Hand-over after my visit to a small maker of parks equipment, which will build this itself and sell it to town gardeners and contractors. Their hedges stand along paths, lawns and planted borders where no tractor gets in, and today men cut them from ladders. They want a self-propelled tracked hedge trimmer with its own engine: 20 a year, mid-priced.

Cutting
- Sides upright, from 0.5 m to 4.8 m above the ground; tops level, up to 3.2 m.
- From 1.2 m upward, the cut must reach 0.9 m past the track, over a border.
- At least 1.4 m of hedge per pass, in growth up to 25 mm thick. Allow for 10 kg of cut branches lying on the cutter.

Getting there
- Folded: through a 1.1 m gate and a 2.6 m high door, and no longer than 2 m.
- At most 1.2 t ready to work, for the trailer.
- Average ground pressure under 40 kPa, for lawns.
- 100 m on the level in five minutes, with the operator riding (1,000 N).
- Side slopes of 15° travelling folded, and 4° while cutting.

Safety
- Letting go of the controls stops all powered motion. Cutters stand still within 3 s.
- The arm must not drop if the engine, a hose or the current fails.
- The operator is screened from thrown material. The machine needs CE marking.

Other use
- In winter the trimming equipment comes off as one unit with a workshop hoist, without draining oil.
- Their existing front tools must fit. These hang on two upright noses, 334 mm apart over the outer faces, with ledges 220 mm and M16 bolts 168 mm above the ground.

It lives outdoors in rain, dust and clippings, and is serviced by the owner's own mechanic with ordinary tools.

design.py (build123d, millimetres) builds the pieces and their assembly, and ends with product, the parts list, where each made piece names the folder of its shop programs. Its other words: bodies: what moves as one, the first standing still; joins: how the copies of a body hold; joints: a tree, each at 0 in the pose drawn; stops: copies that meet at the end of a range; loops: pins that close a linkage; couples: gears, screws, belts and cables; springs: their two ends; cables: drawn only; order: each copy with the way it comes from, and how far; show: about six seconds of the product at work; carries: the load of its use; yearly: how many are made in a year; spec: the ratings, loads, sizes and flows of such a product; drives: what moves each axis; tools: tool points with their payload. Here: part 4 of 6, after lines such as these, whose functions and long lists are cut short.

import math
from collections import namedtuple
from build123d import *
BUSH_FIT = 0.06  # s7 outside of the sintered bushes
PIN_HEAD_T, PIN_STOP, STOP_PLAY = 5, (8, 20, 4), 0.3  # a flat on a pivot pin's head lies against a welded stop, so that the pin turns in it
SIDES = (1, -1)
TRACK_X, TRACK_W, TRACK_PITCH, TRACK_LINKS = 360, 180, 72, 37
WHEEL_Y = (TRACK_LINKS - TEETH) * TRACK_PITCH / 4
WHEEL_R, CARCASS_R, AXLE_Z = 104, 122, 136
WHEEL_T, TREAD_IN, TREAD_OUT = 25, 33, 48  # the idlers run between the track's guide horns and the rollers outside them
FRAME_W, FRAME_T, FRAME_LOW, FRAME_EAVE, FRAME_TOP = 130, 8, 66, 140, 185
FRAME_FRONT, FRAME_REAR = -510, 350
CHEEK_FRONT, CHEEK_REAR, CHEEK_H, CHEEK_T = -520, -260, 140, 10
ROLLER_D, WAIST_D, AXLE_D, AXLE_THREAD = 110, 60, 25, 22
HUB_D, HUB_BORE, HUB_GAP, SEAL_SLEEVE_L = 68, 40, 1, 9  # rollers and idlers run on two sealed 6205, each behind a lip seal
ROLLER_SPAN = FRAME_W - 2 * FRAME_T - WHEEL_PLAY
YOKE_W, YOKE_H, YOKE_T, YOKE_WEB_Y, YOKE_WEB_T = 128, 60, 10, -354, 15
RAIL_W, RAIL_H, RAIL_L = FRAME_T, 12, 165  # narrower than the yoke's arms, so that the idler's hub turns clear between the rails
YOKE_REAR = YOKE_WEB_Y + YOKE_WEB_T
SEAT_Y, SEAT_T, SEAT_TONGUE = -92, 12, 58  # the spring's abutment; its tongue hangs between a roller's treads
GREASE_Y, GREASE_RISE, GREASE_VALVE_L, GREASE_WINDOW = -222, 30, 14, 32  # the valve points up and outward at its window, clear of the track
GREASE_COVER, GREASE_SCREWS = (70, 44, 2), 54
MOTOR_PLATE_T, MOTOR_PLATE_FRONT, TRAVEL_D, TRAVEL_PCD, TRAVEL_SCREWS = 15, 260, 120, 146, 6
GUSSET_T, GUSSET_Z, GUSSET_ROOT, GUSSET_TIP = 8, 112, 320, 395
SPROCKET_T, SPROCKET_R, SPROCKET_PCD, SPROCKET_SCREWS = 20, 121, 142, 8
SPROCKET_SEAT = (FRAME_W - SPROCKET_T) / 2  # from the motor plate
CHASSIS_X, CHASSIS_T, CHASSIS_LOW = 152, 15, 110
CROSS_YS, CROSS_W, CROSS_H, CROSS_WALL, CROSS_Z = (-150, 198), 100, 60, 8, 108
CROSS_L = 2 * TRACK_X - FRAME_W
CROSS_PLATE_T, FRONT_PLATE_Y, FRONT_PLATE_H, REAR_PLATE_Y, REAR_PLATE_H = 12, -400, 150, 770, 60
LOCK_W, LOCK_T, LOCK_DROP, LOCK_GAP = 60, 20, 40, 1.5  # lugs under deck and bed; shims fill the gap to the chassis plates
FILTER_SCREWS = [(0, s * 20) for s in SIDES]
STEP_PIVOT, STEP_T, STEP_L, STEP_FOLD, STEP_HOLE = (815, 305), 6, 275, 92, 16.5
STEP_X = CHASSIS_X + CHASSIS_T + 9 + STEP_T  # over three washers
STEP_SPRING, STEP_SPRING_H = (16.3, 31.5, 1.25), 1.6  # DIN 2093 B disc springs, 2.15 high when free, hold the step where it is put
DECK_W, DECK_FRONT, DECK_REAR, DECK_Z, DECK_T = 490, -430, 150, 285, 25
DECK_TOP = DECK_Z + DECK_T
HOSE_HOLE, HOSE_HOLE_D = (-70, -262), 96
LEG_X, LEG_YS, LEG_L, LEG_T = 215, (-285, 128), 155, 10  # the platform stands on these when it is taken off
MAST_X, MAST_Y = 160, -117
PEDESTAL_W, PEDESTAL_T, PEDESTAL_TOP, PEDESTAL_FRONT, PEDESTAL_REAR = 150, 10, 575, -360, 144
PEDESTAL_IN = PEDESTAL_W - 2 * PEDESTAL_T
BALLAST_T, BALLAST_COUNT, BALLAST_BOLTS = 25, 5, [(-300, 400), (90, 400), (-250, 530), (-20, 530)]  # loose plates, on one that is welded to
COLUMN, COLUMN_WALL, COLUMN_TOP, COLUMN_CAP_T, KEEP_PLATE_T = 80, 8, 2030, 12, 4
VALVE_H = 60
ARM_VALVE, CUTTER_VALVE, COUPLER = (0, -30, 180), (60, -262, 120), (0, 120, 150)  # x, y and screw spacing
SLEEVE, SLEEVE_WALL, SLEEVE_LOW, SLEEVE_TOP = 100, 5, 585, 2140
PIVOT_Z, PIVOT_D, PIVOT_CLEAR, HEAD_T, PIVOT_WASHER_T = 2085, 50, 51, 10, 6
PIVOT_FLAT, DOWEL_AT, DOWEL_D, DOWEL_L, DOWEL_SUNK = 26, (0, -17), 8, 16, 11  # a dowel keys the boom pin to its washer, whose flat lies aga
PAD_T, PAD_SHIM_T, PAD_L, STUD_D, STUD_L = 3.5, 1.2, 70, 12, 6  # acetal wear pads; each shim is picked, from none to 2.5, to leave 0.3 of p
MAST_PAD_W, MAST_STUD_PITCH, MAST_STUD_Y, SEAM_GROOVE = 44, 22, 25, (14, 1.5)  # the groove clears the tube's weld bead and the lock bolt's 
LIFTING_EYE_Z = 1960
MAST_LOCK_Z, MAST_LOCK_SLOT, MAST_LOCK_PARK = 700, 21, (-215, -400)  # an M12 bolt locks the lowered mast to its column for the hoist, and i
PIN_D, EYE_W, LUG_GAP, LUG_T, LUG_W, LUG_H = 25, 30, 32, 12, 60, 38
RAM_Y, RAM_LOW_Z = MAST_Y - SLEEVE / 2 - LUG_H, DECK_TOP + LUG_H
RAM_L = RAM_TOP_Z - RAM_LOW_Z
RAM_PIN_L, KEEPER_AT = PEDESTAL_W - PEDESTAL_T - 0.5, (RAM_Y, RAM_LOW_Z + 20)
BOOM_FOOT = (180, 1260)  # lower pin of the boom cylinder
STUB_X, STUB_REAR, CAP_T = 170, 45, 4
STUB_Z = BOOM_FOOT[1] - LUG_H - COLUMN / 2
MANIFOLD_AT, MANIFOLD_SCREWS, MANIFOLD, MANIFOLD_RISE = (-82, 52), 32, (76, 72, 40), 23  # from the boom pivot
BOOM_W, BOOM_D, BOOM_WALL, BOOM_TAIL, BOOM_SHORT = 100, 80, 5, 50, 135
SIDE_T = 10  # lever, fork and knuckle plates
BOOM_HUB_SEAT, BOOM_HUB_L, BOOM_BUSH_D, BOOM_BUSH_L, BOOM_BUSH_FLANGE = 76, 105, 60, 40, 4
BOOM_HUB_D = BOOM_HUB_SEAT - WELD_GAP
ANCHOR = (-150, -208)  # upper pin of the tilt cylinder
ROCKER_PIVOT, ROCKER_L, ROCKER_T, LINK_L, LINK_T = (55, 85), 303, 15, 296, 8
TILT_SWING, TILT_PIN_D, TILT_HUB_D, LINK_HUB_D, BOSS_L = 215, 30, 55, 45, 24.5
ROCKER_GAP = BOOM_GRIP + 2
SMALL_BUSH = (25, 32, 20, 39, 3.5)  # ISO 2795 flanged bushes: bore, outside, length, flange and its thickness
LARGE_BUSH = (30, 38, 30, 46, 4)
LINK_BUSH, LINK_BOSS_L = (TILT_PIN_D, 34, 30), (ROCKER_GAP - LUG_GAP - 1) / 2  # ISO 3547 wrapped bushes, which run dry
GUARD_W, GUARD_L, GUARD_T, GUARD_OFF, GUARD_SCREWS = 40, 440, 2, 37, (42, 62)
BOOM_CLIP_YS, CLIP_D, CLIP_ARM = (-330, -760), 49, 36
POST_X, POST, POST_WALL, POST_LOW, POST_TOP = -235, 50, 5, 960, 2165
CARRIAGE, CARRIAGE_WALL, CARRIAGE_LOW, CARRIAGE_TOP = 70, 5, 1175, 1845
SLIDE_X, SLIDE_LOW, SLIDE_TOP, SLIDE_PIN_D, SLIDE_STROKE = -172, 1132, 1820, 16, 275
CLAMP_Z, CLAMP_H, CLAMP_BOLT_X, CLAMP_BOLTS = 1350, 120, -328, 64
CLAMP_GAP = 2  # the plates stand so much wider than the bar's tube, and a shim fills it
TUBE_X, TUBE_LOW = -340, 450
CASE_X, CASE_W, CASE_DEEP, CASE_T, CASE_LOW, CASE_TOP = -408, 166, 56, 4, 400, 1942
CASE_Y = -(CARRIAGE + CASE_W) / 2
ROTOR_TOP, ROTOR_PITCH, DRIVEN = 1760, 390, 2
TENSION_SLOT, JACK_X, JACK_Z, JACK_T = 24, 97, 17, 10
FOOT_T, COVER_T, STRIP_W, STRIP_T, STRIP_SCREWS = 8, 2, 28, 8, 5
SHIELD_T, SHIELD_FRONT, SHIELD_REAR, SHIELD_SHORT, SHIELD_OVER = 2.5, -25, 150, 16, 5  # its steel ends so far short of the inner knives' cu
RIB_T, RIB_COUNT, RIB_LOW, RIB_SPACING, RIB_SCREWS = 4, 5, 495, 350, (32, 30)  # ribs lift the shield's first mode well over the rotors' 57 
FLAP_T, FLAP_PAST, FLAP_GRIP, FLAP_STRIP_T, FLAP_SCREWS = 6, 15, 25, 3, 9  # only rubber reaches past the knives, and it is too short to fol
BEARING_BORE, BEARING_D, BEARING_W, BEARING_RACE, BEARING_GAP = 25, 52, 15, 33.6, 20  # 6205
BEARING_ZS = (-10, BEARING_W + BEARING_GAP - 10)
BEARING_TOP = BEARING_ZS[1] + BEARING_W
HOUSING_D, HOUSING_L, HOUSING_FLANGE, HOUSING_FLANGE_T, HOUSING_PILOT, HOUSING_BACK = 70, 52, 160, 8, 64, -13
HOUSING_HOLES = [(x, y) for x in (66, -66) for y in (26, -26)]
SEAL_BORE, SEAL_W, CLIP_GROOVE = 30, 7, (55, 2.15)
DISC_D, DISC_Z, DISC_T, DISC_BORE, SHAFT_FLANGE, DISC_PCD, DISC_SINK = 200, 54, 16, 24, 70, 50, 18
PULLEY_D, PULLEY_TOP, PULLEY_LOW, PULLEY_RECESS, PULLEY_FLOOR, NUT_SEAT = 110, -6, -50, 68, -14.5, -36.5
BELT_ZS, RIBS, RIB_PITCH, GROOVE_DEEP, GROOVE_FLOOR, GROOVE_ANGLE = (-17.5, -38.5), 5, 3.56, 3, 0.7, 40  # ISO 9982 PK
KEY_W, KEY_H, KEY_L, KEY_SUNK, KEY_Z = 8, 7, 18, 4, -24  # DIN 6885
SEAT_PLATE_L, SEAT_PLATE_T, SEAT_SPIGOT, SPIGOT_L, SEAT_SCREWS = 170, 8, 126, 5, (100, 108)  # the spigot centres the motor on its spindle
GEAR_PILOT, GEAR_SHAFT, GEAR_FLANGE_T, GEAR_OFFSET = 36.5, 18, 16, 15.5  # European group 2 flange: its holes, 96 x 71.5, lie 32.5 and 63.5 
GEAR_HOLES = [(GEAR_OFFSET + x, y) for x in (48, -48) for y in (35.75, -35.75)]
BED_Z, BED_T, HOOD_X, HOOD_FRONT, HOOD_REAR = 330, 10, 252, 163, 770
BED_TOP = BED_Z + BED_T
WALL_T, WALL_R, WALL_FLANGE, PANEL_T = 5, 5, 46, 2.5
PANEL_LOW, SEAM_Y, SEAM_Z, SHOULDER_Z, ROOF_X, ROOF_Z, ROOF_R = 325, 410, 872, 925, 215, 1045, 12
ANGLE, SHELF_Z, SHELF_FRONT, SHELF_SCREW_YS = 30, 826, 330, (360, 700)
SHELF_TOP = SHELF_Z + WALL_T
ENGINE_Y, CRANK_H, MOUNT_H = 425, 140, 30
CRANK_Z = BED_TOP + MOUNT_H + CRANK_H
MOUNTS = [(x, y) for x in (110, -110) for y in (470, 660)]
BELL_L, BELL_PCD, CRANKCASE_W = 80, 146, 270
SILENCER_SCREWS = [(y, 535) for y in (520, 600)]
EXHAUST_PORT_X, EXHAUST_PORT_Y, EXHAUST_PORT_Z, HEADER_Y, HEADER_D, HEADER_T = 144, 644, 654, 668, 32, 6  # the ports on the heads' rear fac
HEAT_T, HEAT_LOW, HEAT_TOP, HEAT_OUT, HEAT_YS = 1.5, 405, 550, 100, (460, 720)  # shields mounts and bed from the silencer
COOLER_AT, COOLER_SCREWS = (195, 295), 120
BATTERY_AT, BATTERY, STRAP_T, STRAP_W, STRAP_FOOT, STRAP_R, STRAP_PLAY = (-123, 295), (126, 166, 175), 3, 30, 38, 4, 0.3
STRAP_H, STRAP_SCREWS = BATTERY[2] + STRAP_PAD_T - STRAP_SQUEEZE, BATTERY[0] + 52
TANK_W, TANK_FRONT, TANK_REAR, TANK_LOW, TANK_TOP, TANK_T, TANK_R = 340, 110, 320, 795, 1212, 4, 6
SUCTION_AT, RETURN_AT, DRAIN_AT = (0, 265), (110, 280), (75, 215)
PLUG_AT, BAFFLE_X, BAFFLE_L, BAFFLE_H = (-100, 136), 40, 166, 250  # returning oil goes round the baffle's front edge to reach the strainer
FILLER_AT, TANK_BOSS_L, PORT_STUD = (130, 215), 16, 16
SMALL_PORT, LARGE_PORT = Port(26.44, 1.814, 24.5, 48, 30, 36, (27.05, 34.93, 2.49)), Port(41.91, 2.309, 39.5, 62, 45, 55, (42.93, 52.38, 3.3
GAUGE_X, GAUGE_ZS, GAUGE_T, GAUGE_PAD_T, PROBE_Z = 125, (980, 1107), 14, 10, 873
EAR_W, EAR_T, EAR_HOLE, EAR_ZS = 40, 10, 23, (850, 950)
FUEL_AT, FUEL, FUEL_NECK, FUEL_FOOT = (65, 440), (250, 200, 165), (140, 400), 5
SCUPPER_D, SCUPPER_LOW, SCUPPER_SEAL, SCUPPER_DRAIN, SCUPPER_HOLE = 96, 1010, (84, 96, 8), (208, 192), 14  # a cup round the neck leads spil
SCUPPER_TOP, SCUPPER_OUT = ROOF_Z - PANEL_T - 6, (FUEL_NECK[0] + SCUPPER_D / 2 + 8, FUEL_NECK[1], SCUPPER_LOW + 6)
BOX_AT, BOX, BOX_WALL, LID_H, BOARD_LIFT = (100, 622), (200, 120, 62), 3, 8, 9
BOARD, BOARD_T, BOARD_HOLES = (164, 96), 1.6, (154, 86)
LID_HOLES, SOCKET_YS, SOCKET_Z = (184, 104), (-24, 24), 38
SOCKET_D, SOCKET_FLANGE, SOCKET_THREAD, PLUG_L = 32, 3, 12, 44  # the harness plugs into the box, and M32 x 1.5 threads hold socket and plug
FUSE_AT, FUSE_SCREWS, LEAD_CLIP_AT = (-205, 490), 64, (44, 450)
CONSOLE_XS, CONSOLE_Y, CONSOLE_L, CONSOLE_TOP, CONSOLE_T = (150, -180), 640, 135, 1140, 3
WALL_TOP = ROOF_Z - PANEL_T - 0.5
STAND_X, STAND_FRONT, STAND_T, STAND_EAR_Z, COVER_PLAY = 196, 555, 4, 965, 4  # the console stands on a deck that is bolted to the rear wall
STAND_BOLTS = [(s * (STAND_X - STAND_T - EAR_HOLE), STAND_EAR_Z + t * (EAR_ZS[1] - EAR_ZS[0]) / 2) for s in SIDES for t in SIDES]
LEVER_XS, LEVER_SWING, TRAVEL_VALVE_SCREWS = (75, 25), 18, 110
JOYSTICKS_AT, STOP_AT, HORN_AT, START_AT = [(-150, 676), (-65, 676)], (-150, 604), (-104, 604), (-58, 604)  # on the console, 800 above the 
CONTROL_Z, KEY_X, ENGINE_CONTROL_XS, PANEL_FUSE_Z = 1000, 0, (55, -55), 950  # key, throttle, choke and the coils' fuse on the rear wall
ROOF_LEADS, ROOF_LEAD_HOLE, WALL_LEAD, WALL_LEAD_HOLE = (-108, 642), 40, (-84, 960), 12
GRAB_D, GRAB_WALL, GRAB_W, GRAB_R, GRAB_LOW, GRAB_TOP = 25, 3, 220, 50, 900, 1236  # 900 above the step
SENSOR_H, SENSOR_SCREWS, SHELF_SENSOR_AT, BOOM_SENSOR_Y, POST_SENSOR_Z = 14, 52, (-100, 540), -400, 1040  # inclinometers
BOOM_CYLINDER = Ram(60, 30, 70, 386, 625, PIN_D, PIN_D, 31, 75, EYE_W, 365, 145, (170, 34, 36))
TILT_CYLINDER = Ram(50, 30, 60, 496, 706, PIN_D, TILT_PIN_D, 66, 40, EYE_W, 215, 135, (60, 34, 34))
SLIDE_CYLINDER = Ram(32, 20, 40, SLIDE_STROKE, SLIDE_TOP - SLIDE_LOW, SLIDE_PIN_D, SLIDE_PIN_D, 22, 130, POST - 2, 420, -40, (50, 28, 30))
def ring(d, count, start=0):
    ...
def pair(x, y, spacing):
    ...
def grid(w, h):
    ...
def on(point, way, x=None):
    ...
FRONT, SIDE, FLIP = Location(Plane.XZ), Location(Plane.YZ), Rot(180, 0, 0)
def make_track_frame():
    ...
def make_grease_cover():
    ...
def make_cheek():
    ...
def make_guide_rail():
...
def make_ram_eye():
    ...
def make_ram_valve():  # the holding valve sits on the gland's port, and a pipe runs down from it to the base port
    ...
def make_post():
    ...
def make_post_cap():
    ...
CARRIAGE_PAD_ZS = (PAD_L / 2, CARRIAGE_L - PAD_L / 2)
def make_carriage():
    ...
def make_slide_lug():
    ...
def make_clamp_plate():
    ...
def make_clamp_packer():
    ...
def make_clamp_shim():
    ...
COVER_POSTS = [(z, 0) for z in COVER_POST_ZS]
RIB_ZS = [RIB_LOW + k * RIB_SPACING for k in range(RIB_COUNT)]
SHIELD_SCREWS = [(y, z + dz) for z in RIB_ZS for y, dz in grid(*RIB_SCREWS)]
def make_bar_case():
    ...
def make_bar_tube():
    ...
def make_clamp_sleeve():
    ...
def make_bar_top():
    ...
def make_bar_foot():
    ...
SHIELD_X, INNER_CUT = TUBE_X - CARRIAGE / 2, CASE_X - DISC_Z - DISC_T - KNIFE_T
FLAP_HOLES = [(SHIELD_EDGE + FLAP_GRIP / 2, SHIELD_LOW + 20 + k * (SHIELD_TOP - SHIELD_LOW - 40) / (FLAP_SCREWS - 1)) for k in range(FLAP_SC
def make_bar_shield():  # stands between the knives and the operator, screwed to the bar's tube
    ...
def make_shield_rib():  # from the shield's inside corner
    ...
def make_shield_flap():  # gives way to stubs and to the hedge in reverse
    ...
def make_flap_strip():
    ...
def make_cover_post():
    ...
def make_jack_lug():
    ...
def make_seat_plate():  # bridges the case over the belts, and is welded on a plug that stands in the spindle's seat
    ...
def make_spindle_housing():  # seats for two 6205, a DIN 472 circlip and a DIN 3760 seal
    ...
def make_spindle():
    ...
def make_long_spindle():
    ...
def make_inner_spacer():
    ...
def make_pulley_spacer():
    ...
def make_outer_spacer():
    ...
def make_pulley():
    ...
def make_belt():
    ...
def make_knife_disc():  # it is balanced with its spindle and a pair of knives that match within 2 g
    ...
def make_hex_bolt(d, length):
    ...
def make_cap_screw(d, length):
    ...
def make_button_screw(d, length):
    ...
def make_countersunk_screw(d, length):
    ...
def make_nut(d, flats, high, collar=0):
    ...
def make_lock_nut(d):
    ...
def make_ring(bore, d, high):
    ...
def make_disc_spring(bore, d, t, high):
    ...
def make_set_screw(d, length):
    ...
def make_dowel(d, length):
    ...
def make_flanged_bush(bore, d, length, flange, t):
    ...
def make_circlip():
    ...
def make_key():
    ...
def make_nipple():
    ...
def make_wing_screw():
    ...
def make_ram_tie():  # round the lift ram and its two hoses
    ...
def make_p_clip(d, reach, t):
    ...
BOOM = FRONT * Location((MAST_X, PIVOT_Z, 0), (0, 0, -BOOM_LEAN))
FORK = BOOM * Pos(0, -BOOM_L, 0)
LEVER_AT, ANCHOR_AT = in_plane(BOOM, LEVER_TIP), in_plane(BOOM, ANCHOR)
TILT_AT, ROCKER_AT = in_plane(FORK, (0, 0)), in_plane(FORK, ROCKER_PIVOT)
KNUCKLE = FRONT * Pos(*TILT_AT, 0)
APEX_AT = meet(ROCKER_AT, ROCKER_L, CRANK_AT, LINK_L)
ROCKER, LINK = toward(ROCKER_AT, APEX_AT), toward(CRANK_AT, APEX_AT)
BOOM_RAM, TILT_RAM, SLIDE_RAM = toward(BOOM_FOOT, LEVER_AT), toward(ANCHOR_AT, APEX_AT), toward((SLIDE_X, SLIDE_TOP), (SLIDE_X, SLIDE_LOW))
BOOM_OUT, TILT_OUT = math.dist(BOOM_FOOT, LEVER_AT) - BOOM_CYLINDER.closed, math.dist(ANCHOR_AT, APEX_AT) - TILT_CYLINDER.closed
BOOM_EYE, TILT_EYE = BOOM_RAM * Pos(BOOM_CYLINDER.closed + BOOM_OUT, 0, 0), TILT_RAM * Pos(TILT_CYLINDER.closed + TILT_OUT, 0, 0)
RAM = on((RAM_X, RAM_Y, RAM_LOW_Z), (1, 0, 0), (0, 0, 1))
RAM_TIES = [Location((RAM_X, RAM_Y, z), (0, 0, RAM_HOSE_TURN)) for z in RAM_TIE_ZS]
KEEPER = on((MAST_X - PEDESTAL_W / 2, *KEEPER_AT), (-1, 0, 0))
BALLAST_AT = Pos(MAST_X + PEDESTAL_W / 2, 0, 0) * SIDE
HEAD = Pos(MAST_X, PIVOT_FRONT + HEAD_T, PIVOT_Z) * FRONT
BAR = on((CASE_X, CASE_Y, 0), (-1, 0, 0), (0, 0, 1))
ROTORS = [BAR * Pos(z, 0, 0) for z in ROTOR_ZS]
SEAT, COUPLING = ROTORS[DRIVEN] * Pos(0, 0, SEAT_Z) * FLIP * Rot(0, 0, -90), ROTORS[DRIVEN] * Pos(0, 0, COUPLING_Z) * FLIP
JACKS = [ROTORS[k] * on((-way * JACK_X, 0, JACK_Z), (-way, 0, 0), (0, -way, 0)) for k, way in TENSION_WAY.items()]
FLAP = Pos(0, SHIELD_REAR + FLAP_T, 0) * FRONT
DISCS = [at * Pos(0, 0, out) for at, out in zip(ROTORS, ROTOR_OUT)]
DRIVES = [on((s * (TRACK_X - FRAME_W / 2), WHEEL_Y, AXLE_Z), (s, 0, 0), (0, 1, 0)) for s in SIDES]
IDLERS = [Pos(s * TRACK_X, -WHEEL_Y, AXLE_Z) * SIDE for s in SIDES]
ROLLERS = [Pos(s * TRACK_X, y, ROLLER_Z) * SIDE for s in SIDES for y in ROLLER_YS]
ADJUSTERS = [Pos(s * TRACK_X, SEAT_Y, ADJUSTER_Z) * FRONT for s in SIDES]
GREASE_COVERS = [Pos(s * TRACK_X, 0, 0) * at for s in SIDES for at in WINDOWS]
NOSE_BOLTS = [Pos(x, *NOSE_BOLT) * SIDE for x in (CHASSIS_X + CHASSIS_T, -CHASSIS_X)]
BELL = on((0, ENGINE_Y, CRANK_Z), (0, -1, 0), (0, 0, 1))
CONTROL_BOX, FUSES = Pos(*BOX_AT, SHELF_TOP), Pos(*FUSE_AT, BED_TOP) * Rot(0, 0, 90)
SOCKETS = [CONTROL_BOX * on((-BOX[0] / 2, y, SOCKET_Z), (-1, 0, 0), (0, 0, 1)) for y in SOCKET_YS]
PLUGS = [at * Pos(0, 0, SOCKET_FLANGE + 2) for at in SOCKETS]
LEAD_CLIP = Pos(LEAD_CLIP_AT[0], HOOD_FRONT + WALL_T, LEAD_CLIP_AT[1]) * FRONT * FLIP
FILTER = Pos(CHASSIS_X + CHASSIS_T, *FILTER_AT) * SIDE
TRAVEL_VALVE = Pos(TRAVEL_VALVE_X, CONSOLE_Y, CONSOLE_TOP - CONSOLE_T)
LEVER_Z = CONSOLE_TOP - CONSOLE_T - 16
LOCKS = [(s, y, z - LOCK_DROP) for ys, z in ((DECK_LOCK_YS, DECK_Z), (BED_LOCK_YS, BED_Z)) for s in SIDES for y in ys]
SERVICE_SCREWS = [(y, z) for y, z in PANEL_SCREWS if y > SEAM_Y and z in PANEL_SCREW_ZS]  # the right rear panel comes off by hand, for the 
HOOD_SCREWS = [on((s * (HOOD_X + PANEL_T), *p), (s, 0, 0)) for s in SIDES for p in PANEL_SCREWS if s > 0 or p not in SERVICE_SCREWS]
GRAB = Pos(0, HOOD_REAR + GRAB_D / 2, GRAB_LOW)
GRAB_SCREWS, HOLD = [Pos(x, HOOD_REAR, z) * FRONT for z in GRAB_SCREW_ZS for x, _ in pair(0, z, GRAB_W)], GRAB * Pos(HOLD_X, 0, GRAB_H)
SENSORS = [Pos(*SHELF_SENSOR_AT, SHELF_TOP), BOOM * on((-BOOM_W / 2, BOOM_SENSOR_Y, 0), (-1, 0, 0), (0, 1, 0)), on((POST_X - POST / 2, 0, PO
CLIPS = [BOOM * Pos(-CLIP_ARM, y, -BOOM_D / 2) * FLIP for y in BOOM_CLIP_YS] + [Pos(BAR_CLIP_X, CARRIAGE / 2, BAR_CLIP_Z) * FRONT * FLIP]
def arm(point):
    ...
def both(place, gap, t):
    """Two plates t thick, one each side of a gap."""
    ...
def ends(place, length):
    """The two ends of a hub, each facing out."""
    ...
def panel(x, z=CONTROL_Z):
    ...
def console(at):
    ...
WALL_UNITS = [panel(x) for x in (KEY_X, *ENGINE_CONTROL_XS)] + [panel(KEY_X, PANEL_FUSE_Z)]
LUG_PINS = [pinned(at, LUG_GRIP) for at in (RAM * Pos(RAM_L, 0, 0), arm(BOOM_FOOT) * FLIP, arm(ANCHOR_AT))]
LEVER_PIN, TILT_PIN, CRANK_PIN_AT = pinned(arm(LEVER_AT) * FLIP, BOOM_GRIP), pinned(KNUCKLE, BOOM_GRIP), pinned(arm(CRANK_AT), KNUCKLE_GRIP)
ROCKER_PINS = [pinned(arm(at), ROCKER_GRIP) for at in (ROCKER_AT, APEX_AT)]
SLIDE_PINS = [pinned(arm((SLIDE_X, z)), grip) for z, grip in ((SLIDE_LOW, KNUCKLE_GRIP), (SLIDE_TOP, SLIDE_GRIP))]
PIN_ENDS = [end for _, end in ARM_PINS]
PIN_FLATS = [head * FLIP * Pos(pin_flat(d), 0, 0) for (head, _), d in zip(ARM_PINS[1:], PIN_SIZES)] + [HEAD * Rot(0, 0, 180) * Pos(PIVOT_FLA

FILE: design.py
HUBS = [(BOOM * Rot(0, 0, 90), BOOM_HUB_D), (arm(ROCKER_AT) * Rot(0, 0, 20), LINK_HUB_D), (LINK, LINK_HUB_D), (KNUCKLE * Rot(0, 0, 250), TILT_HUB_D)]
CARRIAGE_PADS = [Pos(POST_X, 0, CARRIAGE_LOW) * at for at in walls(CARRIAGE / 2 - CARRIAGE_WALL - PAD_SHIM_T, *CARRIAGE_PAD_ZS)]
CLAMPS = [arm((CLAMP_BOLT_X, CLAMP_Z + s * CLAMP_BOLTS / 2)) for s in SIDES]
YOKE_ARMS = [side for at in IDLERS for side in both(at, YOKE_GAP, YOKE_T)]
WHEEL_SEATS = [end for places, span in ((ROLLERS, ROLLER_SPAN), (IDLERS, IDLER_SPAN)) for at in places for end in ends(at, span - 2 * SEAL_SLEEVE_L)]  # the bearings' outer faces
STEP_ENDS = ends(Pos(0, *STEP_PIVOT) * SIDE, 2 * STEP_X)
MAST_FOOT = Pos(MAST_X, MAST_Y, SLEEVE_LOW)
COLUMN_HEAD = Pos(MAST_X, MAST_Y, COLUMN_TOP)
MAST_PADS = ([MAST_FOOT * at for at in walls(SLEEVE / 2 - SLEEVE_WALL - PAD_SHIM_T, PAD_L / 2)]
             + [COLUMN_HEAD * at * Rot(0, 180, 0) for at in walls(COLUMN / 2 + PAD_SHIM_T, COLUMN_CAP_T / 2 - MAST_STUD_Y)])
SUCTION, RETURN, DRAIN, SUMP = (Pos(*p, TANK_LOW) * FLIP for p in (SUCTION_AT, RETURN_AT, DRAIN_AT, PLUG_AT))
FILLER, GAUGE = Pos(*FILLER_AT, TANK_TOP), Pos(GAUGE_X, TANK_FRONT, sum(GAUGE_ZS) / 2) * FRONT


def copies(piece, places):
    return [place * piece for place in places]


if __name__ == "__main__":
    large_bush, small_bush = make_flanged_bush(*LARGE_BUSH), make_flanged_bush(*SMALL_BUSH)
    outer_ring, inner_ring = make_ring(BEARING_RACE + 0.6, BEARING_D, BEARING_W), make_ring(BEARING_BORE, BEARING_RACE, BEARING_W)
    lip_seal = make_ring(SEAL_BORE, BEARING_D, SEAL_W)
    lock_lug, cylinder_lug = make_lock_lug(), make_cylinder_lug()

    assembly = Compound(children=[
        *copies(make_cross_tube(), [Pos(-CROSS_L / 2, y, CROSS_Z) * SIDE for y in CROSS_YS]),  # Cross tube
        *copies(make_chassis_plate(), both(SIDE, 2 * CHASSIS_X, CHASSIS_T)),  # Chassis plate
        Pos(0, FRONT_PLATE_Y, DECK_Z - FRONT_PLATE_H / 2) * FRONT * make_front_plate(),  # Front plate-1
        Pos(0, REAR_PLATE_Y, BED_Z - REAR_PLATE_H / 2) * FRONT * make_rear_plate(),  # Rear plate-1
        *copies(make_track_frame(), [Pos(s * TRACK_X, 0, 0) for s in SIDES]),  # Track frame
        *copies(make_cheek(), [at for s in SIDES for at in both(Pos(s * TRACK_X, (CHEEK_FRONT + CHEEK_REAR) / 2, AXLE_Z) * SIDE, FRAME_W, CHEEK_T)]),  # Cheek
        *copies(make_guide_rail(), [Pos(s * TRACK_X + t * (FRAME_W - RAIL_W) / 2, FRAME_FRONT + RAIL_L, AXLE_Z + (YOKE_H + RAIL_H) / 2 + 0.3) * FRONT for s in SIDES for t in SIDES]),  # Guide rail
        *copies(make_adjuster_seat(), [at * Pos(0, 0, -SEAT_T) for at in ADJUSTERS]),  # Adjuster seat
        *copies(make_motor_plate(), both(Pos(0, WHEEL_Y, AXLE_Z) * SIDE, CROSS_L - 2 * MOTOR_PLATE_T, MOTOR_PLATE_T)),  # Motor plate
        *copies(make_gusset(), [Pos(0, 0, GUSSET_Z), Pos(0, 0, GUSSET_Z + GUSSET_T) * Rot(0, 180, 0)]),  # Gusset
        *copies(make_roller(), ROLLERS),  # Roller
        *copies(make_roller_axle(), ROLLERS),  # Roller axle
        *copies(make_hex_bolt(12, 25), [end for at in ROLLERS for end in ends(at, FRAME_W)]),  # Roller bolt
        *copies(make_idler(), [at * Pos(0, 0, -WHEEL_T / 2) for at in IDLERS]),  # Idler
        *copies(make_idler_hub(), IDLERS),  # Idler hub
        *copies(outer_ring, [at * FLIP for at in WHEEL_SEATS]),  # Wheel bearing outer ring
        *copies(inner_ring, [at * FLIP for at in WHEEL_SEATS]),  # Wheel bearing inner ring
        *copies(make_seal_sleeve(), WHEEL_SEATS),  # Seal sleeve
        *copies(lip_seal, [at * Pos(0, 0, SEAL_SLEEVE_L - HUB_GAP - SEAL_W) for at in WHEEL_SEATS]),  # Wheel seal
        *copies(make_idler_axle(), IDLERS),  # Idler axle
        *copies(make_yoke_arm(), YOKE_ARMS),  # Yoke arm
        *copies(make_set_screw(5, 16), [at * AXLE_SCREW * Pos(0, 0, AXLE_D / 2 + 16) for at in YOKE_ARMS]),  # Axle screw
        *copies(make_yoke_web(), [Pos(s * TRACK_X, YOKE_REAR, AXLE_Z) * FRONT for s in SIDES]),  # Yoke web
        *copies(make_recoil_spring(), ADJUSTERS),  # Recoil spring
        *copies(make_grease_cylinder(), [at * Rot(0, 0, s * (GREASE_RISE - 90)) for s, at in zip(SIDES, ADJUSTERS)]),  # Grease cylinder
        *copies(make_grease_piston(), ADJUSTERS),  # Grease piston
        *copies(make_lock_nut(16), [at * end for at in ADJUSTERS for end in (Pos(0, 0, SEAT_Y - YOKE_WEB_Y), Pos(0, 0, -SEAT_T) * FLIP)]),  # Adjuster nut
        *copies(make_grease_cover(), GREASE_COVERS),  # Grease cover
        *copies(make_button_screw(6, 10), [at * Pos(*p, GREASE_COVER[2]) for at in GREASE_COVERS for p in pair(0, 0, GREASE_SCREWS)]),  # Grease cover screw
        *copies(make_hex_bolt(16, 35), NOSE_BOLTS),  # Nose bolt
        *copies(make_lock_nut(16), [at * Pos(0, 0, -CHASSIS_T) * FLIP for at in NOSE_BOLTS]),  # Nose nut
        *copies(make_travel_motor(), DRIVES),  # Travel motor
        *copies(make_travel_hub(), DRIVES),  # Travel hub
        *copies(make_cap_screw(10, 30), [at * Pos(*p, -MOTOR_PLATE_T) * FLIP for at in DRIVES for p in ring(TRAVEL_PCD, TRAVEL_SCREWS)]),  # Travel motor screw
        *copies(make_sprocket(), [at * Pos(0, 0, SPROCKET_SEAT) for at in DRIVES]),  # Sprocket
        *copies(make_cap_screw(8, 35), [at * Pos(*p, SPROCKET_SEAT + SPROCKET_T) for at in DRIVES for p in ring(SPROCKET_PCD, SPROCKET_SCREWS)]),  # Sprocket screw
        *copies(make_track(), [Pos(s * TRACK_X, 0, AXLE_Z) * SIDE for s in SIDES]),  # Track
        Pos(0, *STEP_PIVOT) * make_step(),  # Step-1
        *copies(make_hex_bolt(16, 55), [end * Pos(0, 0, STEP_SPRING_H) for end in STEP_ENDS]),  # Step bolt
        *copies(make_disc_spring(*STEP_SPRING, STEP_SPRING_H), STEP_ENDS),  # Step spring
        *copies(make_ring(17, 30, 3), [end * Pos(0, 0, z) for end in ends(Pos(0, *STEP_PIVOT) * SIDE, 2 * (CHASSIS_X + CHASSIS_T)) for z in (0, 3, 6)]),  # Step washer
        *copies(make_lock_nut(16), [end * FLIP for end in ends(Pos(0, *STEP_PIVOT) * SIDE, 2 * CHASSIS_X)]),  # Step nut
        FILTER * make_return_filter(),  # Return filter-1
        *copies(make_cap_screw(8, 25), [FILTER * Pos(*p, -CHASSIS_T) * FLIP for p in FILTER_SCREWS]),  # Filter screw
        *copies(lock_lug, [Pos(s * (CHASSIS_X - LOCK_GAP - LOCK_T / 2) - LOCK_T / 2, y, z) * SIDE for s, y, z in LOCKS]),  # Lock lug
        *copies(make_ring(17, 24, LOCK_GAP), [on((s * CHASSIS_X, y, z), (-s, 0, 0)) for s, y, z in LOCKS]),  # Lock shim
        *copies(make_hex_bolt(16, 35), [on((s * (CHASSIS_X + CHASSIS_T), y, z), (s, 0, 0)) for s, y, z in LOCKS]),  # Lock bolt

        Pos(0, 0, BED_Z) * make_bed(),  # Bed-1
        Location() * make_bulkhead(),  # Bulkhead-1
        Location() * make_rear_wall(),  # Rear wall-1
        *copies(make_hood_post(), both(Pos(0, SEAM_Y, BED_TOP) * SIDE, 2 * (HOOD_X - WALL_T), WALL_T)),  # Hood post
        *copies(make_hood_rail(), [on((s * (HOOD_X - WALL_T), HOOD_MIDDLE, SHELF_Z), (0, -s, 0), (-s, 0, 0)) for s in SIDES]),  # Hood rail
        GRAB * FRONT * make_grab_rail(),  # Grab rail-1
        *copies(make_rail_plug(), [GRAB * Pos(*p, 0) for p in pair(0, 0, GRAB_W)]),  # Rail plug
        *copies(make_button_screw(8, 40), [at * FLIP * Pos(0, 0, GRAB_D) for at in GRAB_SCREWS]),  # Rail screw
        *copies(make_lock_nut(8), [at * Pos(0, 0, WALL_T) for at in GRAB_SCREWS]),  # Rail nut
        HOLD * make_hold_lever(),  # Hold lever-1
        HOLD * FRONT * FLIP * Pos(0, 0, GRAB_D / 2 + 6) * make_button_screw(6, 45),  # Hold lever screw-1
        HOLD * FRONT * Pos(0, 0, GRAB_D / 2 + 6) * make_lock_nut(6),  # Hold lever nut-1
        Pos(WALL_LEAD[0], HOOD_REAR, WALL_LEAD[1]) * FRONT * FLIP * make_grommet(WALL_LEAD_HOLE, 7, WALL_T, 3),  # Wall grommet-1
        Pos(0, ENGINE_Y, CRANK_Z) * make_engine(),  # Engine-1
        *copies(make_rubber_mount(), [Pos(*p, BED_TOP) for p in MOUNTS]),  # Rubber mount
        *copies(make_hex_bolt(10, 20), [Pos(*p, BED_Z) * FLIP for p in MOUNTS]),  # Mount bolt
        Pos(CRANKCASE_W / 2, 0, 0) * make_heat_shield(),  # Heat shield-1
        Location() * make_silencer(),  # Silencer-1
        *copies(make_cap_screw(8, 20), [Pos(CRANKCASE_W / 2 + HEAT_T + 5, *p) * SIDE for p in SILENCER_SCREWS] + header_screws(HEADER_T, 0)),  # Silencer screw
        BELL * make_pump_coupling(),  # Pump coupling-1
        BELL * make_bell_housing(),  # Bell housing-1
        *copies(make_cap_screw(8, 25), [BELL * Pos(*p, 10) for p in ring(BELL_PCD, 4, 45)]),  # Bell screw
        BELL * Pos(0, 0, BELL_L) * make_pump(),  # Pump-1
        *copies(make_cap_screw(8, 30), [BELL * Pos(*p, BELL_L + GEAR_FLANGE_T) for p in GEAR_HOLES]),  # Pump screw
        Pos(*COOLER_AT, BED_TOP) * make_cooler(),  # Cooler-1
        *copies(make_cap_screw(8, 20), [Pos(COOLER_AT[0], COOLER_AT[1] + s * COOLER_SCREWS / 2, BED_Z) * FLIP for s in SIDES]),  # Cooler screw
        *copies(make_guide_rail(), [Pos(BATTERY_AT[0] - RAIL_L / 2, BATTERY_AT[1] + s * (BATTERY[1] + RAIL_W + 0.6) / 2, BED_TOP + RAIL_H / 2) * SIDE for s in SIDES]),  # Battery stop
        Pos(*BATTERY_AT, BED_TOP) * make_battery(),  # Battery-1
        Pos(*BATTERY_AT, BED_TOP) * make_battery_strap(),  # Battery strap-1
        Pos(*BATTERY_AT, BED_TOP + STRAP_H) * make_strap_pad(),  # Strap pad-1
        *copies(make_cap_screw(8, 12), [Pos(*p, BED_TOP + STRAP_T) for p in pair(*BATTERY_AT, STRAP_SCREWS)]),  # Strap screw
        Location() * make_tank_shell(),  # Tank shell-1
        Pos(0, TANK_REAR, TANK_LOW + TANK_T) * FRONT * make_tank_back(),  # Tank back-1
        Pos(0, 0, TANK_LOW) * make_tank_floor(),  # Tank floor-1
        Pos(0, 0, TANK_TOP - TANK_T) * make_tank_lid(),  # Tank lid-1
        Pos(BAFFLE_X, TANK_REAR - TANK_T, TANK_LOW + TANK_T) * SIDE * make_tank_baffle(),  # Tank baffle-1
        *copies(make_tank_boss(), (RETURN, DRAIN, SUMP, FILLER)),  # Tank boss
        SUCTION * make_suction_boss(),  # Suction boss-1
        Pos(GAUGE_X, TANK_FRONT + TANK_T + GAUGE_PAD_T, PROBE_Z) * FRONT * make_gauge_pad(),  # Gauge pad-1
        *copies(make_tank_ear(), [on((s * TANK_W / 2, HOOD_FRONT + WALL_T, sum(EAR_ZS) / 2), (0, 1, 0), (s, 0, 0)) for s in SIDES]),  # Tank ear
        *copies(make_hex_bolt(8, 16), [Pos(x, HOOD_FRONT, z) * FRONT for z in EAR_ZS for x, _ in pair(0, z, TANK_W + 2 * EAR_HOLE)]),  # Tank bolt
        *copies(make_ring(*SMALL_PORT.seal), [at * Pos(0, 0, TANK_BOSS_L) for at in (RETURN, DRAIN, SUMP)]),  # Return seal
        *copies(make_tank_adapter(SMALL_PORT), [at * Pos(0, 0, TANK_BOSS_L + SMALL_PORT.seal[2]) for at in (RETURN, DRAIN)]),  # Return adapter
        SUMP * Pos(0, 0, TANK_BOSS_L + SMALL_PORT.seal[2]) * make_drain_plug(),  # Drain plug-1
        SUCTION * Pos(0, 0, TANK_BOSS_L) * make_ring(*LARGE_PORT.seal),  # Suction seal-1
        SUCTION * Pos(0, 0, TANK_BOSS_L + LARGE_PORT.seal[2]) * make_tank_adapter(LARGE_PORT),  # Suction adapter-1
        FILLER * Pos(0, 0, TANK_BOSS_L) * make_filler_cap(),  # Filler cap-1
        GAUGE * make_level_gauge(),  # Level gauge-1
        *copies(make_banjo_bolt(), [Pos(GAUGE_X, TANK_FRONT - GAUGE_T, z) * FRONT for z in GAUGE_ZS]),  # Gauge bolt
        Pos(GAUGE_X, TANK_FRONT, PROBE_Z) * FRONT * make_hex_bolt(10, 16),  # Probe plug-1
        Pos(0, 0, SHELF_Z) * make_shelf(),  # Shelf-1
        *copies(make_button_screw(5, 10), [Pos(*p, SHELF_TOP) for p in SHELF_SCREWS]),  # Shelf screw
        Pos(*FUEL_AT, SHELF_TOP) * make_fuel_tank(),  # Fuel tank-1
        Pos(*FUEL_NECK, SCUPPER_TOP) * make_scupper_seal(),  # Scupper seal-1
        Pos(*SCUPPER_DRAIN, BED_TOP) * make_grommet(SCUPPER_HOLE, 8, BED_T, 3),  # Bed grommet-1
        *copies(make_ring(5.3, 15, 1.2), [Pos(*p, SHELF_TOP + FUEL_FOOT) for p in FUEL_SCREWS]),  # Fuel tank washer
        *copies(make_button_screw(5, 12), [Pos(*p, SHELF_TOP + FUEL_FOOT + 1.2) for p in FUEL_SCREWS]),  # Fuel tank screw
        CONTROL_BOX * make_control_box(),  # Control box-1
        *copies(make_button_screw(5, 8), [Pos(*p, SHELF_TOP + BOX_WALL) for p in BOX_SCREWS]),  # Box screw
        CONTROL_BOX * Pos(0, 0, BOARD_LIFT) * make_driver_board(),  # Driver board-1
        *copies(make_button_screw(3, 8), [CONTROL_BOX * Pos(*p, BOARD_LIFT + BOARD_T) for p in grid(*BOARD_HOLES)]),  # Board screw
        CONTROL_BOX * Pos(0, 0, BOX[2]) * make_box_lid(),  # Box lid-1
        *copies(make_cap_screw(4, 20), [CONTROL_BOX * Pos(*p, BOX[2] + LID_H) for p in grid(*LID_HOLES)]),  # Lid screw
        *copies(make_harness_socket(), SOCKETS),  # Harness socket
        *copies(make_nut(SOCKET_D, 36, 5), [at * Pos(0, 0, -BOX_WALL) * FLIP for at in SOCKETS]),  # Socket nut
        *copies(make_harness_plug(), PLUGS),  # Harness plug
        FUSES * make_fuse_holder(),  # Fuse holder-1
        *copies(make_button_screw(5, 10), [FUSES * Pos(*p, 4) for p in pair(0, 0, FUSE_SCREWS)]),  # Fuse holder screw
        LEAD_CLIP * make_p_clip(8, 12, 1),  # Lead clip-1
        LEAD_CLIP * Pos(0, 0, 1) * make_button_screw(5, 6),  # Lead clip screw-1
        *copies(make_inclinometer(), SENSORS),  # Inclinometer
        *copies(make_button_screw(5, 8), [at * Pos(*p, 3) for at in SENSORS for p in pair(0, 0, SENSOR_SCREWS)]),  # Sensor screw
        console(STOP_AT) * make_stop_body(),  # Stop button body-1
        console(STOP_AT) * make_stop_head(),  # Stop button head-1
        *copies(make_joystick(), [console(at) for at in JOYSTICKS_AT]),  # Joystick
        panel(KEY_X) * make_key_switch(),  # Key switch-1
        panel(KEY_X, PANEL_FUSE_Z) * make_panel_fuse(),  # Panel fuse-1
        *copies(make_engine_control(), [panel(x) for x in ENGINE_CONTROL_XS]),  # Engine control
        console(START_AT) * make_start_button(),  # Start button-1
        console(HORN_AT) * make_horn(),  # Horn-1
        *copies(make_panel_nut(), [console(at) * Pos(0, 0, -CONSOLE_T) * FLIP for at in (*JOYSTICKS_AT, STOP_AT, HORN_AT, START_AT)] + [at * Pos(0, 0, -WALL_T) * FLIP for at in WALL_UNITS]),  # Panel nut
        Location() * make_front_panel_left(),  # Front panel left-1
        Location() * make_front_panel_right(),  # Front panel right-1
        *copies(make_rear_panel(), both(SIDE, 2 * HOOD_X, PANEL_T)),  # Rear panel
        Location() * make_top_cover(),  # Top cover-1
        Location() * make_console_deck(),  # Console deck-1
        *copies(make_tank_ear(), [on((s * (STAND_X - STAND_T), HOOD_REAR - WALL_T, STAND_EAR_Z), (0, -1, 0), (-s, 0, 0)) for s in SIDES]),  # Console ear
        *copies(make_hex_bolt(8, 16), [panel(*p) for p in STAND_BOLTS]),  # Console bolt
        Pos(*ROOF_LEADS, WALL_TOP) * make_grommet(ROOF_LEAD_HOLE, 32, STAND_T, 4),  # Roof grommet-1
        Pos(0, CONSOLE_Y, WALL_TOP) * make_console(),  # Console-1
        *copies(make_button_screw(5, 8), HOOD_SCREWS),  # Panel screw
        *copies(make_wing_screw(), [on((-HOOD_X - PANEL_T, *p), (-1, 0, 0)) for p in SERVICE_SCREWS]),  # Wing screw
        TRAVEL_VALVE * make_travel_valve(),  # Travel valve-1
        *copies(make_travel_lever(), [Pos(x, CONSOLE_Y, LEVER_Z) for x in LEVER_XS]),  # Travel lever
        *copies(make_button_screw(8, 16), [TRAVEL_VALVE * Pos(*p, CONSOLE_T) for p in pair(0, 0, TRAVEL_VALVE_SCREWS)]),  # Travel valve screw

        Pos(0, 0, DECK_Z) * make_deck(),  # Deck-1
        Pos(*MAST_LOCK_PARK, DECK_Z) * FLIP * make_lock_nut(12),  # Mast lock nut-1
        Pos(*MAST_LOCK_PARK, DECK_TOP) * make_hex_bolt(12, 120),  # Mast lock bolt-1
        *copies(make_parking_leg(), [Pos(s * LEG_X, y + LEG_T / 2, DECK_Z) * FRONT for s in SIDES for y in LEG_YS]),  # Parking leg
        Pos(*HOSE_HOLE, DECK_TOP) * make_grommet(HOSE_HOLE_D, HOSE_HOLE_D - 8, DECK_T, 6),  # Deck grommet-1
        Pos(MAST_X, MAST_Y, DECK_Z) * make_column(),  # Column-1
        COLUMN_HEAD * make_column_cap(),  # Column cap-1
        *copies(make_pedestal_web(), both(Pos(MAST_X, MAST_Y, DECK_TOP) * FRONT, COLUMN, PEDESTAL_T)),  # Pedestal web
        Pos(MAST_X + PEDESTAL_IN / 2, 0, 0) * SIDE * make_pedestal_cheek(),  # Pedestal cheek-1
        Pos(MAST_X - PEDESTAL_W / 2, 0, 0) * SIDE * make_inner_cheek(),  # Inner cheek-1
        BALLAST_AT * make_ballast_seat(),  # Ballast seat-1
        *copies(make_ballast_plate(), [BALLAST_AT * Pos(0, 0, (k + 1) * BALLAST_T) for k in range(BALLAST_COUNT)]),  # Ballast plate
        *copies(make_hex_bolt(16, 140), [BALLAST_AT * Pos(*p, (BALLAST_COUNT + 1) * BALLAST_T) for p in BALLAST_BOLTS]),  # Ballast bolt
        Pos(MAST_X, MAST_Y, PEDESTAL_TOP - PEDESTAL_T) * make_pedestal_crown(),  # Pedestal crown-1
        Pos(MAST_X - PEDESTAL_IN / 2, 0, 0) * SIDE * make_front_band(),  # Front band-1
        Pos(MAST_X - PEDESTAL_IN / 2, 0, 0) * SIDE * make_rear_band(),  # Rear band-1
        *copies(cylinder_lug, [lug for at in (RAM * Rot(0, 0, -90), RAM * Pos(RAM_L, 0, 0), arm(BOOM_FOOT)) for lug in both(at, LUG_GAP, LUG_T)]),  # Cylinder lug
        Pos(*ARM_VALVE[:2], DECK_Z) * make_arm_valve(),  # Arm valve-1
        Pos(*CUTTER_VALVE[:2], DECK_Z) * make_cutter_valve(),  # Cutter valve-1
        Pos(*COUPLER[:2], DECK_Z) * make_multi_coupler(),  # Multi coupler-1
        *copies(make_cap_screw(8, 70), [Pos(*p, DECK_Z - VALVE_H) * FLIP for p in DECK_SCREWS]),  # Valve screw
        *copies(make_mast_pad(), MAST_PADS),  # Mast pad
        *copies(make_mast_shim(), MAST_PADS),  # Mast shim
        COLUMN_HEAD * Pos(0, 0, COLUMN_CAP_T) * make_keep_plate(),  # Keep plate-1
        COLUMN_HEAD * Pos(0, 0, COLUMN_CAP_T + KEEP_PLATE_T) * make_hex_bolt(12, 25),  # Guide bolt-1
        RAM * make_ram_barrel(),  # Ram barrel-1
        RAM * make_ram_valve(),  # Ram valve-1
        RAM * make_ram_stage(),  # Ram stage-1
        RAM * make_ram_rod(),  # Ram rod-1
        RAM * Pos(RAM_L, 0, 0) * make_ram_eye(),  # Ram eye-1
        *copies(make_ram_tie(), RAM_TIES),  # Ram tie
        Pos(MAST_X + (PEDESTAL_IN - RAM_PIN_L) / 2, RAM_Y, RAM_LOW_Z) * SIDE * make_ram_pin(),  # Ram pin-1
        KEEPER * make_ring(8.4, 24, 2),  # Keeper washer-1
        KEEPER * Pos(0, 0, 2) * make_hex_bolt(8, 12),  # Keeper bolt-1

        MAST_FOOT * make_mast(),  # Mast-1
        MAST_FOOT * make_mast_collar(),  # Mast collar-1
        HEAD * make_head_plate(),  # Head plate-1
        HEAD * Pos(0, 0, -SLEEVE - HEAD_T) * make_head_ring(),  # Head ring-1
        Pos(STUB_X, STUB_REAR, STUB_Z) * FRONT * make_mast_stub(),  # Mast stub-1
        Pos(STUB_X, STUB_REAR + CAP_T, STUB_Z) * FRONT * make_stub_cap(),  # Stub cap-1
        Pos(MAST_X - SLEEVE / 2 - LUG_H, MAST_Y + LUG_T / 2, LIFTING_EYE_Z) * FRONT * Rot(0, 0, 90) * cylinder_lug,  # Lifting eye-1
        Pos(MAST_X, MAST_Y, SLEEVE_TOP) * make_mast_plug(),  # Mast plug-1
        HEAD * Pos(*MANIFOLD_AT, HEAD_T) * make_manifold(),  # Manifold-1
        *copies(make_cap_screw(8, 50), [HEAD * Pos(*p, HEAD_T + MANIFOLD[2]) for p in pair(*MANIFOLD_AT, MANIFOLD_SCREWS)]),  # Manifold screw
        Pos(MAST_X, PIVOT_REAR, PIVOT_Z) * FRONT * make_boom_pin(),  # Boom pin-1
        HEAD * Pos(0, 0, HEAD_T) * make_pivot_washer(),  # Pivot washer-1
        HEAD * Pos(*DOWEL_AT, HEAD_T - DOWEL_SUNK) * make_dowel(DOWEL_D, DOWEL_L),  # Pivot dowel-1
        HEAD * Pos(0, 0, HEAD_T + PIVOT_WASHER_T) * make_hex_bolt(16, 35),  # Pivot bolt-1

        BOOM * make_boom(),  # Boom-1

        BOOM * on((0, BOOM_TAIL, 0), (0, 1, 0), (1, 0, 0)) * make_boom_cap(),  # Boom cap-1
        *copies(make_lever_plate(), both(BOOM, BOOM_D, SIDE_T)),  # Lever plate
        *copies(make_fork_plate(), both(FORK, BOOM_D, SIDE_T)),  # Fork plate
        *copies(make_anchor_lug(), both(BOOM * Pos(*ANCHOR, 0), LUG_GAP, LUG_T)),  # Anchor lug
        HUBS[0][0] * make_boom_hub(),  # Boom hub-1
        HUBS[1][0] * make_rocker_hub(),  # Rocker hub-1
        HUBS[2][0] * make_link_hub(),  # Link hub-1
        HUBS[3][0] * make_tilt_hub(),  # Tilt hub-1
        *copies(make_nipple(), [at * Pos(d / 2, 0, 0) * SIDE for at, d in HUBS]),  # Grease nipple
        *copies(make_boom_bush(), ends(BOOM, BOOM_HUB_L)),  # Boom bush
        *copies(small_bush, ends(ROCKER, ROCKER_HUB_L) + ends(LINK, LINK_HUB_L)),  # Linkage bush
        *copies(large_bush, ends(KNUCKLE, TILT_HUB_L)),  # Tilt bush
        *copies(make_pin_boss(), both(arm(LEVER_AT), BOOM_D - 2 * BOSS_L, BOSS_L)),  # Pin boss
        *copies(make_rocker(), both(ROCKER, ROCKER_GAP, ROCKER_T)),  # Rocker
        *copies(make_link(), both(LINK, LUG_GAP, LINK_T)),  # Link
        *copies(make_link_boss(), ends(arm(APEX_AT), LUG_GAP)),  # Link boss
        *copies(make_ring(LINK_BUSH[0], LINK_BUSH[1] + BUSH_FIT, LINK_BUSH[2]), ends(arm(APEX_AT), LUG_GAP)),  # Link bush
        *copies(make_knuckle_plate(), both(KNUCKLE, POST, SIDE_T)),  # Knuckle plate
        LUG_PINS[0][0] * make_lift_pin(),  # Lift pin-1
        *copies(make_lug_pin(), [head for head, _ in LUG_PINS[1:]]),  # Lug pin
        LEVER_PIN[0] * make_lever_pin(),  # Lever pin-1
        TILT_PIN[0] * make_tilt_pin(),  # Tilt pin-1
        CRANK_PIN_AT[0] * make_crank_pin(),  # Crank pin-1
        ROCKER_PINS[0][0] * make_rocker_pin(),  # Rocker pin-1
        ROCKER_PINS[1][0] * make_apex_pin(),  # Apex pin-1
        *copies(make_pin_stop(), [at * Pos(STOP_PLAY + PIN_STOP[0] / 2, 0, 0) for at in PIN_FLATS]),  # Pin stop
        *copies(make_ring(13, 37, 3), PIN_ENDS),  # Pin washer
        *copies(make_hex_bolt(12, 25), [end * Pos(0, 0, 3) for end in PIN_ENDS]),  # Pin bolt
        BOOM_RAM * make_barrel(BOOM_CYLINDER),  # Boom barrel-1
        BOOM_RAM * make_holding_valve(BOOM_CYLINDER),  # Boom valve-1
        BOOM_RAM * Pos(BOOM_OUT, 0, 0) * make_rod(BOOM_CYLINDER),  # Boom rod-1
        BOOM_EYE * make_rod_eye(BOOM_CYLINDER),  # Boom eye-1
        BOOM_EYE * make_rod_guard(),  # Rod guard-1
        *copies(make_button_screw(6, 12), [BOOM_EYE * Pos(-x, 0, EYE_W / 2 + GUARD_T) for x in GUARD_SCREWS]),  # Guard screw
        TILT_RAM * make_barrel(TILT_CYLINDER),  # Tilt barrel-1
        TILT_RAM * make_holding_valve(TILT_CYLINDER),  # Tilt valve-1
        TILT_RAM * Pos(TILT_OUT, 0, 0) * make_rod(TILT_CYLINDER),  # Tilt rod-1
        TILT_EYE * make_rod_eye(TILT_CYLINDER),  # Tilt eye-1
        *copies(make_p_clip(CLIP_D, CLIP_ARM, 2), CLIPS),  # Hose clip
        *copies(make_button_screw(5, 8), [at * Pos(0, 0, 2) for at in CLIPS]),  # Clip screw

        Pos(POST_X, 0, POST_LOW) * make_post(),  # Post-1
        Pos(POST_X, 0, POST_TOP) * make_post_cap(),  # Post cap-1
        Pos(POST_X, 0, CARRIAGE_LOW) * make_carriage(),  # Carriage-1
        *copies(make_carriage_pad(), CARRIAGE_PADS),  # Carriage pad
        *copies(make_carriage_shim(), CARRIAGE_PADS),  # Carriage shim
        *copies(make_slide_lug(), both(arm((SLIDE_X, SLIDE_TOP)), LUG_GAP, SIDE_T)),  # Slide lug
        *copies(make_clamp_plate(), both(arm((CLAMP_BOLT_X, CLAMP_Z)) * Pos(0, 0, -CLAMP_GAP / 2), CARRIAGE + CLAMP_GAP, SIDE_T)),  # Clamp plate
        arm((POST_X, CLAMP_Z)) * FLIP * Pos(0, 0, CARRIAGE / 2) * make_clamp_packer(),  # Clamp packer-1
        arm((CLAMP_BOLT_X, CLAMP_Z)) * FLIP * Pos(0, 0, CARRIAGE / 2) * make_clamp_shim(),  # Clamp shim-1
        SLIDE_RAM * make_barrel(SLIDE_CYLINDER),  # Slide barrel-1
        SLIDE_RAM * make_holding_valve(SLIDE_CYLINDER),  # Slide valve-1
        SLIDE_RAM * make_rod(SLIDE_CYLINDER),  # Slide rod-1
        SLIDE_RAM * Pos(SLIDE_CYLINDER.closed, 0, 0) * make_rod_eye(SLIDE_CYLINDER),  # Slide eye-1
        SLIDE_PINS[0][0] * make_lower_slide_pin(),  # Lower slide pin-1
        SLIDE_PINS[1][0] * make_upper_slide_pin(),  # Upper slide pin-1
        *copies(make_ring(8.4, 24, 2), [end for _, end in SLIDE_PINS]),  # Slide pin washer
        *copies(make_hex_bolt(8, 16), [end * Pos(0, 0, 2) for _, end in SLIDE_PINS]),  # Slide pin bolt
        *copies(make_hex_bolt(12, 110), [at * Pos(0, 0, CARRIAGE / 2 + SIDE_T) for at in CLAMPS]),  # Clamp bolt
        *copies(make_lock_nut(12), [at * FLIP * Pos(0, 0, CARRIAGE / 2 + CLAMP_GAP + SIDE_T) for at in CLAMPS]),  # Clamp nut

        BAR * make_bar_case(),  # Bar case-1
        Pos(TUBE_X, 0, TUBE_LOW) * make_bar_tube(),  # Bar tube-1
        *copies(make_clamp_sleeve(), CLAMPS),  # Clamp sleeve
        Pos(TUBE_X, 0, CASE_TOP) * make_bar_top(),  # Bar top-1
        Pos(CASE_X, CASE_Y, CASE_LOW - FOOT_T) * make_bar_foot(),  # Bar foot-1
        Location() * make_bar_shield(),  # Bar shield-1
        *copies(make_shield_rib(), [Pos(SHIELD_X - SHIELD_T, SHIELD_REAR - SHIELD_T, z - RIB_T / 2) for z in RIB_ZS]),  # Shield rib
        *copies(make_button_screw(5, 10), [on((SHIELD_X - SHIELD_T, *p), (-1, 0, 0)) for p in SHIELD_SCREWS]),  # Shield screw
        FLAP * make_shield_flap(),  # Shield flap-1
        FLAP * Pos(0, 0, -FLAP_STRIP_T) * make_flap_strip(),  # Flap strip-1
        *copies(make_button_screw(6, 20), [FLAP * Pos(*p, -FLAP_STRIP_T) * FLIP for p in FLAP_HOLES]),  # Flap screw
        *copies(make_lock_nut(6), [FLAP * Pos(*p, FLAP_T + SHIELD_T) for p in FLAP_HOLES]),  # Flap nut
        SEAT * Pos(0, 0, -SEAT_PLATE_T) * make_seat_plate(),  # Seat plate-1
        *copies(make_cover_post(), [BAR * Pos(*p, -CASE_T) * FLIP for p in COVER_POSTS]),  # Cover post
        *copies(make_jack_lug(), JACKS),  # Jack lug
        *copies(make_hex_bolt(8, 90), [at * Pos(0, 0, 90 + HOUSING_D / 2 - JACK_X) for at in JACKS]),  # Jack screw
        *copies(make_nut(8, 13, 6.8), [at * Pos(0, 0, JACK_T) for at in JACKS]),  # Jack nut
        *copies(make_spindle_housing(), ROTORS),  # Spindle housing
        *copies(make_ring(8.4, 16, 1.6), [at * Pos(*p, -CASE_T) * FLIP for at in ROTORS for p in HOUSING_HOLES]),  # Housing washer
        *copies(make_cap_screw(8, 16), [at * Pos(*p, -CASE_T - 1.6) * FLIP for at in ROTORS for p in HOUSING_HOLES]),  # Housing screw
        *copies(outer_ring, [at * Pos(0, 0, z) for at in ROTORS for z in BEARING_ZS]),  # Bearing outer ring
        *copies(inner_ring, [at * Pos(0, 0, z) for at in ROTORS for z in BEARING_ZS]),  # Bearing inner ring
        *copies(make_outer_spacer(), [at * Pos(0, 0, BEARING_ZS[0] + BEARING_W) for at in ROTORS]),  # Outer spacer
        *copies(make_inner_spacer(), [at * Pos(0, 0, BEARING_ZS[0] + BEARING_W) for at in ROTORS]),  # Inner spacer
        *copies(make_circlip(), [at * Pos(0, 0, BEARING_TOP) for at in ROTORS]),  # Circlip
        *copies(lip_seal, [at * Pos(0, 0, HOUSING_L - SEAL_W - 1) for at in ROTORS]),  # Shaft seal
        *copies(make_spindle(), ROTORS[1::2]),  # Spindle
        *copies(make_long_spindle(), ROTORS[::2]),  # Long spindle
        *copies(make_pulley_spacer(), [at * Pos(0, 0, PULLEY_FLOOR) for at in ROTORS]),  # Pulley spacer
        *copies(make_key(), [at * on((BEARING_BORE / 2 - KEY_SUNK, 0, KEY_Z), (1, 0, 0), (0, 0, 1)) for at in ROTORS]),  # Key
        *copies(make_pulley(), ROTORS),  # Pulley
        *copies(make_ring(21.4, 39, 3), [at * Pos(0, 0, NUT_SEAT) * FLIP for at in ROTORS]),  # Pulley washer
        *copies(make_nut(20, 30, 10), [at * Pos(0, 0, NUT_SEAT - 3) * FLIP for at in ROTORS]),  # Pulley nut
        *copies(make_belt(), [at * Pos(-ROTOR_PITCH / 2, 0, BELT_ZS[k % 2]) for k, at in enumerate(ROTORS[:3])]),  # Belt
        *copies(make_knife_disc(), DISCS),  # Knife disc
        *copies(make_countersunk_screw(8, 16), [at * Pos(*p, DISC_Z + DISC_T - (DISC_SINK / 2 - 1.12 * 8)) for at in DISCS for p in ring(DISC_PCD, 4, 45)]),  # Disc screw
